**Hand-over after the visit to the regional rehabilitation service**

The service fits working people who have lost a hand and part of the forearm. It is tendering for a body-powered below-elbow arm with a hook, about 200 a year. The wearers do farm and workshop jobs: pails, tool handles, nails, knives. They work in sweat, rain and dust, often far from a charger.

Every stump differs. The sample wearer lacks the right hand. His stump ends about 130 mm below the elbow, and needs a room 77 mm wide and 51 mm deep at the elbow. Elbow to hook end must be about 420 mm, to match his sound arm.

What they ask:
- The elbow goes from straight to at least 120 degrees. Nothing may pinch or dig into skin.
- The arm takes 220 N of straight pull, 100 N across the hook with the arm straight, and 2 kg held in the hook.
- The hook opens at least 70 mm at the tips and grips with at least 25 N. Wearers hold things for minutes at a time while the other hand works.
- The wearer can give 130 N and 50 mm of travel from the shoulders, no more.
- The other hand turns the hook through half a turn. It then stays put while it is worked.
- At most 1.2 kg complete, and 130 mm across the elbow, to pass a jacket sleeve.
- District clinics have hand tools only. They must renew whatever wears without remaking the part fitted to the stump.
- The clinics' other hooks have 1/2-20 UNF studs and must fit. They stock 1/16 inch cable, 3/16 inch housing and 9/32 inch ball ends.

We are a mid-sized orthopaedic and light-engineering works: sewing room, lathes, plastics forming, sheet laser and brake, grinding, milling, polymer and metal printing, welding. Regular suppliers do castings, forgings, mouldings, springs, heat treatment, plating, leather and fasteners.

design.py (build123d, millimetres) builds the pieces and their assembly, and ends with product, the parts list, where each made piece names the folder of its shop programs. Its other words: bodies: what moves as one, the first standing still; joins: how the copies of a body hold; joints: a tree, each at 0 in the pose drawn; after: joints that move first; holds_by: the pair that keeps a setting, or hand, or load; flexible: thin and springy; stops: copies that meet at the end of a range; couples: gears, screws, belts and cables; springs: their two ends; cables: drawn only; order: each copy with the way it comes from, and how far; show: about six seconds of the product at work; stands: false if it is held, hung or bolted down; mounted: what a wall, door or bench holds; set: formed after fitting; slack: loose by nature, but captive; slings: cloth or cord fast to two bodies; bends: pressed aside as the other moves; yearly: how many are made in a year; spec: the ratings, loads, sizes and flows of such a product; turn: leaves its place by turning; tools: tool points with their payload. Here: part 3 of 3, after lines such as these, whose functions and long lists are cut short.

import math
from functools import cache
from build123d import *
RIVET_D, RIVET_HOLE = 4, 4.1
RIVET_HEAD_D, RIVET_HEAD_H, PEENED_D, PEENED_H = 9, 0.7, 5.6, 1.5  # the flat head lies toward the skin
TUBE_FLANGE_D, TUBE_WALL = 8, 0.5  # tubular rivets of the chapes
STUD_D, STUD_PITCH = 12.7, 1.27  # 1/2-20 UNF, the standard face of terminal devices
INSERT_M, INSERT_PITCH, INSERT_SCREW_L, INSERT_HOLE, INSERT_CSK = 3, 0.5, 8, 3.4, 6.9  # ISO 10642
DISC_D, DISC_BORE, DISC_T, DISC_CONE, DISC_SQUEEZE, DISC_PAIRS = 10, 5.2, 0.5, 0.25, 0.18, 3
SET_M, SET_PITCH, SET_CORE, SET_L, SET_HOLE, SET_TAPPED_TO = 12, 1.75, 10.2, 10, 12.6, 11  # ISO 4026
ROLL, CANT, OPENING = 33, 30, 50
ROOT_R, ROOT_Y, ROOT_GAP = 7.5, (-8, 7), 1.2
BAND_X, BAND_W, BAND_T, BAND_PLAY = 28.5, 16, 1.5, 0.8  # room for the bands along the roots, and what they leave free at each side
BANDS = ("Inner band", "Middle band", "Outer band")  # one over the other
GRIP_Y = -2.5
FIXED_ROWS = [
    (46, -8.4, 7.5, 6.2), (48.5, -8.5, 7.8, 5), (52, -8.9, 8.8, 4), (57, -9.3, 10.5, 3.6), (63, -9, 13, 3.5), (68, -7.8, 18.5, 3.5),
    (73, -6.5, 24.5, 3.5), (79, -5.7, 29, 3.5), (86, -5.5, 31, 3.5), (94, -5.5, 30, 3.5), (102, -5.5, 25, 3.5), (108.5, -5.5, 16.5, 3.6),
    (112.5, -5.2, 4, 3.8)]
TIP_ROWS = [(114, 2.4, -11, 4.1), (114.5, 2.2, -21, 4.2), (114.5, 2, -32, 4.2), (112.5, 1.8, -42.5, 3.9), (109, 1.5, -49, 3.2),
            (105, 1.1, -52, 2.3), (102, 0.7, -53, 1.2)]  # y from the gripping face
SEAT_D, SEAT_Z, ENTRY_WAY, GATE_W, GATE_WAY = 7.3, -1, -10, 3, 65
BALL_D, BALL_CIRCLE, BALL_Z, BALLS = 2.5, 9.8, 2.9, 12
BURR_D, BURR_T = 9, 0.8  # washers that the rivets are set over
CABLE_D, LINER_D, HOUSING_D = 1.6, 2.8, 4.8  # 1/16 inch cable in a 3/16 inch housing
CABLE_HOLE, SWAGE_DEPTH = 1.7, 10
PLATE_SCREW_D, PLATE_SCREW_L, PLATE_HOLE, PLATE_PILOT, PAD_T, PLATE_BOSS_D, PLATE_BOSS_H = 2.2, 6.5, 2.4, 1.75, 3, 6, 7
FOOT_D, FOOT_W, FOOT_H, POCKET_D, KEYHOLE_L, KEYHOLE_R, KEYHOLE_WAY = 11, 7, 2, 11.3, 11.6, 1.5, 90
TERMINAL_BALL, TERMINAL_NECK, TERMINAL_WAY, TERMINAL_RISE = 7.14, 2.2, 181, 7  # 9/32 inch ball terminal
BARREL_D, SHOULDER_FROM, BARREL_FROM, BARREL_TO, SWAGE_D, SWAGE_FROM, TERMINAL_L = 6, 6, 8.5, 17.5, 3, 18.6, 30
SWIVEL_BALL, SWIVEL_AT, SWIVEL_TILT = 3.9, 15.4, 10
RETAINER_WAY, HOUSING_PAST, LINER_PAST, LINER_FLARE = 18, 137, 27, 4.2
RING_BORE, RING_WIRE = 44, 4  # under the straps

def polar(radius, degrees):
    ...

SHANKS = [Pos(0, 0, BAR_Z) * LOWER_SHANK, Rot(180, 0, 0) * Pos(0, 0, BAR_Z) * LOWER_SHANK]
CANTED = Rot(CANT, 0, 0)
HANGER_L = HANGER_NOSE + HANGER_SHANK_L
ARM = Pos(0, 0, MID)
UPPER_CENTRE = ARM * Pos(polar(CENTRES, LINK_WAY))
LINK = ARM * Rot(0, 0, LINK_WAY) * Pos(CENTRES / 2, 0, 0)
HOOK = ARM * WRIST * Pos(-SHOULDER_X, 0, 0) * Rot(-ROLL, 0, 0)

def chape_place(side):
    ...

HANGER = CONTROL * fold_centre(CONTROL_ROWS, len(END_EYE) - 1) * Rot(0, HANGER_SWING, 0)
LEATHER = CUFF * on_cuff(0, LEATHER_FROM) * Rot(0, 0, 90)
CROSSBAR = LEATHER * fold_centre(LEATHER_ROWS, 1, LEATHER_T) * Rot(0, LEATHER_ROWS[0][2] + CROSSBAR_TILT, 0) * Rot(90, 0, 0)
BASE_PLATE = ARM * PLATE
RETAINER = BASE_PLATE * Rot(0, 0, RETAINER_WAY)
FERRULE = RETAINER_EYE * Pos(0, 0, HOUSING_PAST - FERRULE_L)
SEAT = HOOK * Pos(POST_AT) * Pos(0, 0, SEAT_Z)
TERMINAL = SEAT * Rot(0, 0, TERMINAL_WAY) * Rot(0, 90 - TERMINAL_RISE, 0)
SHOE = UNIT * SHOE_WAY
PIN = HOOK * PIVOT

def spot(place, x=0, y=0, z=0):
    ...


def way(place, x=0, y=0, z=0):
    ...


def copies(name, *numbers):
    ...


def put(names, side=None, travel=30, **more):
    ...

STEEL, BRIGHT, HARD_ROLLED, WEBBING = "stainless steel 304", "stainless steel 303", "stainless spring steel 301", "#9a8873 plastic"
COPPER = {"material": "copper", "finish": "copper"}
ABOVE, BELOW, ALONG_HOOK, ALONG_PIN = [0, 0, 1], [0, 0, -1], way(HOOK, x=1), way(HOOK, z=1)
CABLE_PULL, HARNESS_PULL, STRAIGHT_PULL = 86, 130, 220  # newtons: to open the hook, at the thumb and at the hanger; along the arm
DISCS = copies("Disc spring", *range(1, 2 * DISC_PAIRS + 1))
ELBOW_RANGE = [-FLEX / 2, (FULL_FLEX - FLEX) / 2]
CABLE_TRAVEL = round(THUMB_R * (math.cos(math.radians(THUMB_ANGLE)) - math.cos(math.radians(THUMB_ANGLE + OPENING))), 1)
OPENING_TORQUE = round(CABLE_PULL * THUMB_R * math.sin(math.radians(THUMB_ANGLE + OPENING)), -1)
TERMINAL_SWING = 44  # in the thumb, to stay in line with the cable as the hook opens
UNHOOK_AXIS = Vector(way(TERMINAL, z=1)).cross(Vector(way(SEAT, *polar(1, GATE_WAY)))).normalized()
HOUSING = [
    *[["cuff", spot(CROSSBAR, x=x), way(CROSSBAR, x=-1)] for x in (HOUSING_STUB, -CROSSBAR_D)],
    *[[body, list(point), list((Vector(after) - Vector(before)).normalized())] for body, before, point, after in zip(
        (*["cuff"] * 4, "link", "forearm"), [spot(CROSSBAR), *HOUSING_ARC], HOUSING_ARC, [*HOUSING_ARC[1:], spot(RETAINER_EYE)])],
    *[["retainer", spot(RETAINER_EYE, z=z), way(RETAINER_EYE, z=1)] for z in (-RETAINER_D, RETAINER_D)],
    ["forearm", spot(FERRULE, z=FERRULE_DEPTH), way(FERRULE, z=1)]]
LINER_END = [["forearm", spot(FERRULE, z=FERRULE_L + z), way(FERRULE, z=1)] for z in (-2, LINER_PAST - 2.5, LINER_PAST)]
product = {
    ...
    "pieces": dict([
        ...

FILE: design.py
        ("Tab rivet", {"bought": f"copper flat-head rivet {RIVET_D} x 12, head {RIVET_HEAD_D}", **COPPER, "grams": 1.6, "set": True}),
        ("Chape rivet", {"bought": f"stainless tubular rivet {RIVET_D} x {TUBE_WALL} x 9, flange {TUBE_FLANGE_D}", "material": STEEL, "finish": STEEL,
                         "grams": 0.5, "set": True}),
        ("Rivet burr", {"bought": f"copper rivet burr {RIVET_HOLE} x {BURR_D} x {BURR_T}", **COPPER, "grams": 0.36}),
        ("Back ring", {"bought": f"welded ring {RING_WIRE} x {RING_BORE}, drawn stainless wire", "material": STEEL, "finish": STEEL, "grams": 15}),
        ("Plate screw", {"bought": f"TAPPING {PLATE_SCREW_D}x{PLATE_SCREW_L}", "finish": STEEL}),
        ("Insert screw", {"bought": f"ISO10642 M{INSERT_M}x{INSERT_SCREW_L}", "finish": STEEL}),
        ("Shoe washer", {"bought": "ISO7089 M5", "finish": STEEL}),
        ("Disc spring", {"bought": f"disc spring DIN 2093 A, {DISC_D} x {DISC_BORE} x {DISC_T}, 325 N", "material": HARD_ROLLED, "finish": STEEL,
                         "grams": 0.22, "flexible": True}),
        ("Friction screw", {"bought": f"ISO4026 M{SET_M}x{SET_L}", "finish": STEEL}),
    ]),
    "bodies": {
        "cuff": ["Cuff-1"],  # with the harness, which is limp, and the leather tab, which swings on its rivet
        "link": [*copies("Tapped link", 1, 2), *copies("Cover link", 1, 2), *copies("Hinge bush", 1, 2, 3, 4), *copies("Hinge screw", 1, 2, 3, 4)],
        # the housing's free end, with its ferrule, bends after the thumb as the wrist turns
        "forearm": ["Forearm shell-1", "Inner socket-1", "Outer lower bar-1", "Inner lower bar-1", "Base plate-1", *copies("Plate screw", 1, 2),
                    "Ferrule-1", "Wrist body-1", "Thread insert-1", *copies("Insert screw", *range(1, 8)), "Friction shoe-1", "Shoe washer-1", *DISCS,
                    "Friction screw-1"],
        "retainer": ["Retainer-1"],
        # the balls roll at half the finger's speed
        "hook": ["Fixed finger-1", "Pivot screw-1", *copies("Ball cone", 1, 2), *copies("Ball", *range(1, 2 * BALLS + 1)),
                 *[f"{name}-1" for name in BANDS]],
        "finger": ["Moving finger-1", "Ball race-1", "Thumb post-1"],
        "terminal": ["Ball terminal-1", "Swivel barrel-1"],
        "shank": ["Cable shank-1"],
        "hanger": ["Hanger-1"],
    },
    "joins": [
        ["Inner socket-1", "Forearm shell-1", "glue"], ["Wrist body-1", "Forearm shell-1", "glue"],
        ["Ball race-1", "Moving finger-1", "press"], ["Thumb post-1", "Moving finger-1", "stake"],
        *[[name, f"Rivet burr-{n}", "stake"]
          for n, name in enumerate([*copies("Chape rivet", 1, 2), "Tab rivet-1", *copies("Bar rivet", *range(1, 13))], 1)],
        *[[f"Buckle prong-{n}", f"Buckle frame-{n}", "linked"] for n in (1, 2)],
        ["Outer billet-1", "Front strap-1", "sew"], ["Inner billet-1", "Front strap-1", "sew"],
        *[[f"Box stitch-{n}", f"Adjuster tab-{n}", "sew"] for n in (1, 2, 3)],
        *[[f"Crossed stitch-{n}", strap, "sew"] for n, strap in enumerate(("Outer billet-1", "Armpit strap-1", "Control strap-1"), 1)],
        # Nothing is knotted: straps and adjuster tabs hang on ring and bars by sewn eyes, the straps lock in the adjusters
        # by their own pull, and the tape sticks to itself
        ["Front strap-1", "Adjuster-1", "tie"], ["Armpit strap-1", "Adjuster-2", "tie"], ["Control strap-1", "Adjuster-3", "tie"],
        ["Armpit strap-1", "Back ring-1", "tie"], *[[f"Adjuster tab-{n}", "Back ring-1", "tie"] for n in (1, 2, 3)],
        ["Keeper tape-1", "Armpit strap-1", "tie"], ["Tail tape-1", "Control strap-1", "tie"],
        ["Adjuster tape-1", "Adjuster-3", "glue"],  # by the tape's own adhesive
    ],
    "joints": [
        {"name": "elbow", "type": "hinge", "on": "cuff", "moves": "link", "at": spot(UPPER_CENTRE), "axis": ABOVE, "range": ELBOW_RANGE,
         "holds_by": "hand"},  # the wearer's stump bends and holds it
        {"name": "lower centre", "type": "hinge", "on": "link", "moves": "forearm", "at": spot(ARM), "axis": ABOVE, "range": ELBOW_RANGE},
        {"name": "swivel", "type": "hinge", "on": "forearm", "moves": "retainer", "at": spot(RETAINER), "axis": way(RETAINER, z=1), "slack": True},
        # the wrist has no stops: this is the half turn over which the cable reaches the thumb
        {"name": "wrist", "type": "screw", "on": "forearm", "moves": "hook", "at": spot(HOOK), "axis": ALONG_HOOK, "pitch": STUD_PITCH,
         "range": [-60, 120], "holds_by": ["Friction shoe-1", "Fixed finger-1"]},
        {"name": "finger", "type": "hinge", "on": "hook", "moves": "finger", "at": spot(PIN), "axis": ALONG_PIN, "range": [0, OPENING]},
        # the terminal is the cable's nipple: loose but captive in the thumb, and lined up by the pull
        {"name": "terminal", "type": "ball", "on": "finger", "moves": "terminal", "at": spot(TERMINAL), "axis": ALONG_PIN,
         "range": {"tilt": [-15, 15], "lean": [-15, 15], "turn": [-52, 20]}, "slack": True},
        {"name": "cable swivel", "type": "ball", "on": "terminal", "moves": "shank", "at": spot(TERMINAL, z=SWIVEL_AT), "axis": way(TERMINAL, z=1),
         "range": [-SWIVEL_TILT, SWIVEL_TILT], "slack": True},
        # the hanger has no guide: it hangs between control strap and cable
        {"name": "pull", "type": "slide", "on": "cuff", "moves": "hanger", "at": spot(HANGER), "axis": way(HANGER, x=-1),
         "range": [0, CABLE_TRAVEL], "slack": True, "after": {"terminal.turn": -TERMINAL_SWING}},
    ],
    "couples": [
        {"follows": "lower centre", "drive": "elbow", "ratio": 1, "between": ["Outer lower bar-1", "Outer upper bar-1"]},
        {"follows": "finger", "drive": "pull", "ratio": OPENING / CABLE_TRAVEL, "cable": True},
    ],
    "stops": [
        *[{"joint": "elbow", "at": end, "between": ["Outer lower bar-1", "Outer upper bar-1"]} for end in ELBOW_RANGE],
        *[{"joint": "finger", "at": end, "between": ["Moving finger-1", "Fixed finger-1"]} for end in (0, OPENING)],
        *[{"joint": "pull", "at": end, "between": ["Moving finger-1", "Fixed finger-1"]} for end in (0, CABLE_TRAVEL)],
    ],
    "springs": [{"copy": f"{name}-1", "from": ["hook", spot(HOOK, BAND_X + BAND_W / 2, ROOT_Y[0] - ROOT_R)],
                 "to": ["finger", spot(HOOK, BAND_X + BAND_W / 2, ROOT_Y[1] + ROOT_R)]} for name in BANDS],
    "bends": [[soft, pusher] for soft in ("Armpit strap-1", "Armpit sleeve-1") for pusher in (
        "Forearm shell-1", "Wrist body-1", "Thread insert-1", "Insert screw-1", "Friction screw-1", "Friction shoe-1", "Fixed finger-1",
        "Moving finger-1", "Pivot screw-1", "Ball race-1", "Ball cone-1", "Ball terminal-1", "Swivel barrel-1", "Cable shank-1")],
    "slings": [["Control strap-1", "cuff", "hanger"]],  # worn, it runs from the back ring, which the sound shoulder holds
    # No motor, board or supply: the wearer's shoulders pull the hanger, the cable pulls the thumb, and the bands shut the hook.
    # In order: the wound housing, the stranded cable, and the end and flare of the PTFE liner, which runs the housing's length
    "cables": [
        {"d": HOUSING_D, "finish": STEEL, "through": HOUSING},
        {"d": CABLE_D, "finish": STEEL, "through": [
            *[["hanger", spot(HANGER, x), way(HANGER, x=1)] for x in (HANGER_L - SWAGE_DEPTH, HANGER_L)],
            *HOUSING, LINER_END[-1],
            *[["shank", spot(TERMINAL, z=z), way(TERMINAL, z=-1)] for z in (TERMINAL_L + 1, TERMINAL_L - SWAGE_DEPTH)]]},
        {"d": LINER_D, "finish": "white plastic", "through": LINER_END[:2]},
        {"d": LINER_FLARE, "finish": "white plastic", "through": LINER_END[1:]},
    ],
    "order": [
        put("Inner socket-1"),
        # greased dummy bars keep the glue out of the beds
        put("Forearm shell-1", [1, 0, 0], 160),
        put("Outer lower bar-1", way(ARM * SHANKS[0], x=-1), 70), put(copies("Insert screw", 4, 5), way(ARM * SHANKS[0], z=1)),
        put("Inner lower bar-1", way(ARM * SHANKS[1], x=-1), 70), put(copies("Insert screw", 6, 7), way(ARM * SHANKS[1], z=1)),
        put("Base plate-1", way(BASE_PLATE, z=1)), put(copies("Plate screw", 1, 2), way(BASE_PLATE, z=1)),
        # the set screw's hole clocks the wrist in the shell while the glue cures
        put("Wrist body-1", ALONG_HOOK), put("Thread insert-1", ALONG_HOOK), put(copies("Insert screw", 1, 2, 3), ALONG_HOOK),
        # the set screw only meets the greased springs here; a third of a turn sets them once the hook is in
        *[put(name, way(SHOE, z=1)) for name in ("Friction shoe-1", "Shoe washer-1", *DISCS, "Friction screw-1")],
        {"group": "cuff", "steps": [
            put("Cuff-1"),
            put("Outer upper bar-1", ABOVE), put(copies("Rivet burr", *range(4, 10)), ABOVE), put(copies("Bar rivet", *range(1, 7)), BELOW, 15),
            put("Inner upper bar-1", BELOW), put(copies("Rivet burr", *range(10, 16)), BELOW), put(copies("Bar rivet", *range(7, 13)), ABOVE, 15),
            # in service the crossbar buttons in and out through the soft tab's slit, with the housing on it
            {"group": "crossbar", "steps": [put("Crossbar tab-1"), put("Crossbar-1", way(CROSSBAR, z=1))]},
            put("@crossbar", way(LEATHER, z=1)), put("Rivet burr-3", way(LEATHER, z=1)), put("Tab rivet-1", way(LEATHER, z=-1), 15),
            *[step for n, side in ((1, 1), (2, -1)) for step in (
                {"group": f"buckle {n}", "steps": [
                    put(f"Buckle frame-{n}"), put(f"Buckle prong-{n}", in_place="opened"), put(f"Chape-{n}", in_place="threaded")]},
                put(f"@buckle {n}", way(chape_place(side), z=1)), put(f"Rivet burr-{n}", way(chape_place(side), z=1)),
                put(f"Chape rivet-{n}", way(chape_place(side), z=-1), 15))]]},
        put("@cuff", way(LINK, x=1), 80),
        # hinge and pivot screws clamp bushes and cones, and go in with thread-locking compound
        put(copies("Tapped link", 1, 2), [-1, 0, 0], 40),
        put(copies("Hinge bush", 1, 2), ABOVE), put("Cover link-1", ABOVE), put(copies("Hinge screw", 1, 2), ABOVE),
        put(copies("Hinge bush", 3, 4), BELOW), put("Cover link-2", BELOW), put(copies("Hinge screw", 3, 4), BELOW),
        {"group": "hook", "steps": [
            put("Fixed finger-1"),
            # grease holds the balls, and a short slave pin the cones, until the pivot screw pushes it out
            {"group": "finger", "steps": [
                put("Moving finger-1"), put("Thumb post-1", way(HOOK, z=-1)), put("Ball race-1", ALONG_PIN),
                *[put(f"Ball-{1 + k}", way(HOOK, z=-1)) for k in range(BALLS)], put("Ball cone-1", way(HOOK, z=-1)),
                *[put(f"Ball-{1 + BALLS + k}", ALONG_PIN) for k in range(BALLS)], put("Ball cone-2", ALONG_PIN)]},
            put("@finger", way(HOOK, y=1), 70),
            put("Pivot screw-1", ALONG_PIN),
            *[put(f"{name}-1", in_place="wound") for name in BANDS]]},  # stretched over the fingers
        put("@hook", ALONG_HOOK),

        # The cable set is built on the bench: crossbar and retainer are screwed on the housing, liner and cable threaded, and the ends swaged.
        # It keys into base plate, tab and thumb, and comes off again whole.
        put("Retainer-1", way(RETAINER, z=1), turn={"at": spot(RETAINER), "axis": way(RETAINER, z=1), "angle": KEYHOLE_WAY - RETAINER_WAY}),
        put("Ferrule-1", way(FERRULE, z=1)),
        {"group": "swivel", "steps": [put("Swivel barrel-1"), put("Cable shank-1", way(TERMINAL, z=-1)), put("Ball terminal-1", way(TERMINAL, z=-1))]},
        put("@swivel", way(SEAT, *polar(1, ENTRY_WAY)), turn={"at": spot(SEAT), "axis": list(UNHOOK_AXIS), "angle": TERMINAL_WAY - ENTRY_WAY}),
        put("Hanger-1", way(HANGER, x=-1)),
        put("Outer billet-1", in_place="threaded"), put("Inner billet-1", in_place="threaded"),
        put("Adjuster-1", ABOVE), put("Front strap-1", in_place="threaded"),
        put("Back ring-1", ABOVE), put("Adjuster tab-1", in_place="threaded"),
        put("Adjuster-2", ABOVE), put("Adjuster tab-2", in_place="threaded"),
        # the sleeve slides on before the strap's end goes through its adjuster
        put("Armpit strap-1", in_place="threaded"), put("Armpit sleeve-1", in_place="threaded"), put("Keeper tape-1", in_place="wound"),
        put("Adjuster-3", ABOVE), put("Adjuster tab-3", in_place="threaded"), put("Control strap-1", in_place="threaded"),
        put("Adjuster tape-1", in_place="wound"), put("Tail tape-1", in_place="wound"),
        *[put(stitch, in_place="threaded") for stitch in (*copies("Box stitch", 1, 2, 3), *copies("Crossed stitch", 1, 2, 3))],
    ],
    "show": [
        {"move": {"elbow": -30}, "seconds": 1.2},
        {"move": {"pull": CABLE_TRAVEL, "terminal.turn": -TERMINAL_SWING}, "seconds": 1},
        {"move": {"pull": 0, "terminal.turn": 0}, "seconds": 0.8},
        {"move": {"wrist": 70}, "seconds": 1},
        {"move": {"elbow": 0}, "seconds": 1.2},
        {"move": {"wrist": 0}, "seconds": 0.8},
    ],
    "tools": [{"on": "Fixed finger-1", "at": spot(HOOK * CANTED, TIP_ROWS[1][0], GRIP_Y, TIP_ROWS[1][2]), "payload_kg": 2}],  # an estimate
    "stands": False,
    "mounted": ["Cuff-1"],  # it is worn: upper arm, stump and shoulders carry cuff, socket and harness
    "spec": {
        "grams": 1190,
        "mates": [["Thread insert-1", "1/2-20"], ["Fixed finger-1", "1/2-20"]],
        "work": [{"drive": "pull", "by": "arm", "out": "finger", "travel": OPENING, "newtons": OPENING_TORQUE}],
        "loads": [{"on": "Fixed finger-1", "newtons": STRAIGHT_PULL, "way": ALONG_HOOK, "at": spot(HOOK * CANTED, *FIXED_ROWS[-1][:3])},
                  {"joint": "pull", "newtons": HARNESS_PULL}],
    },
}
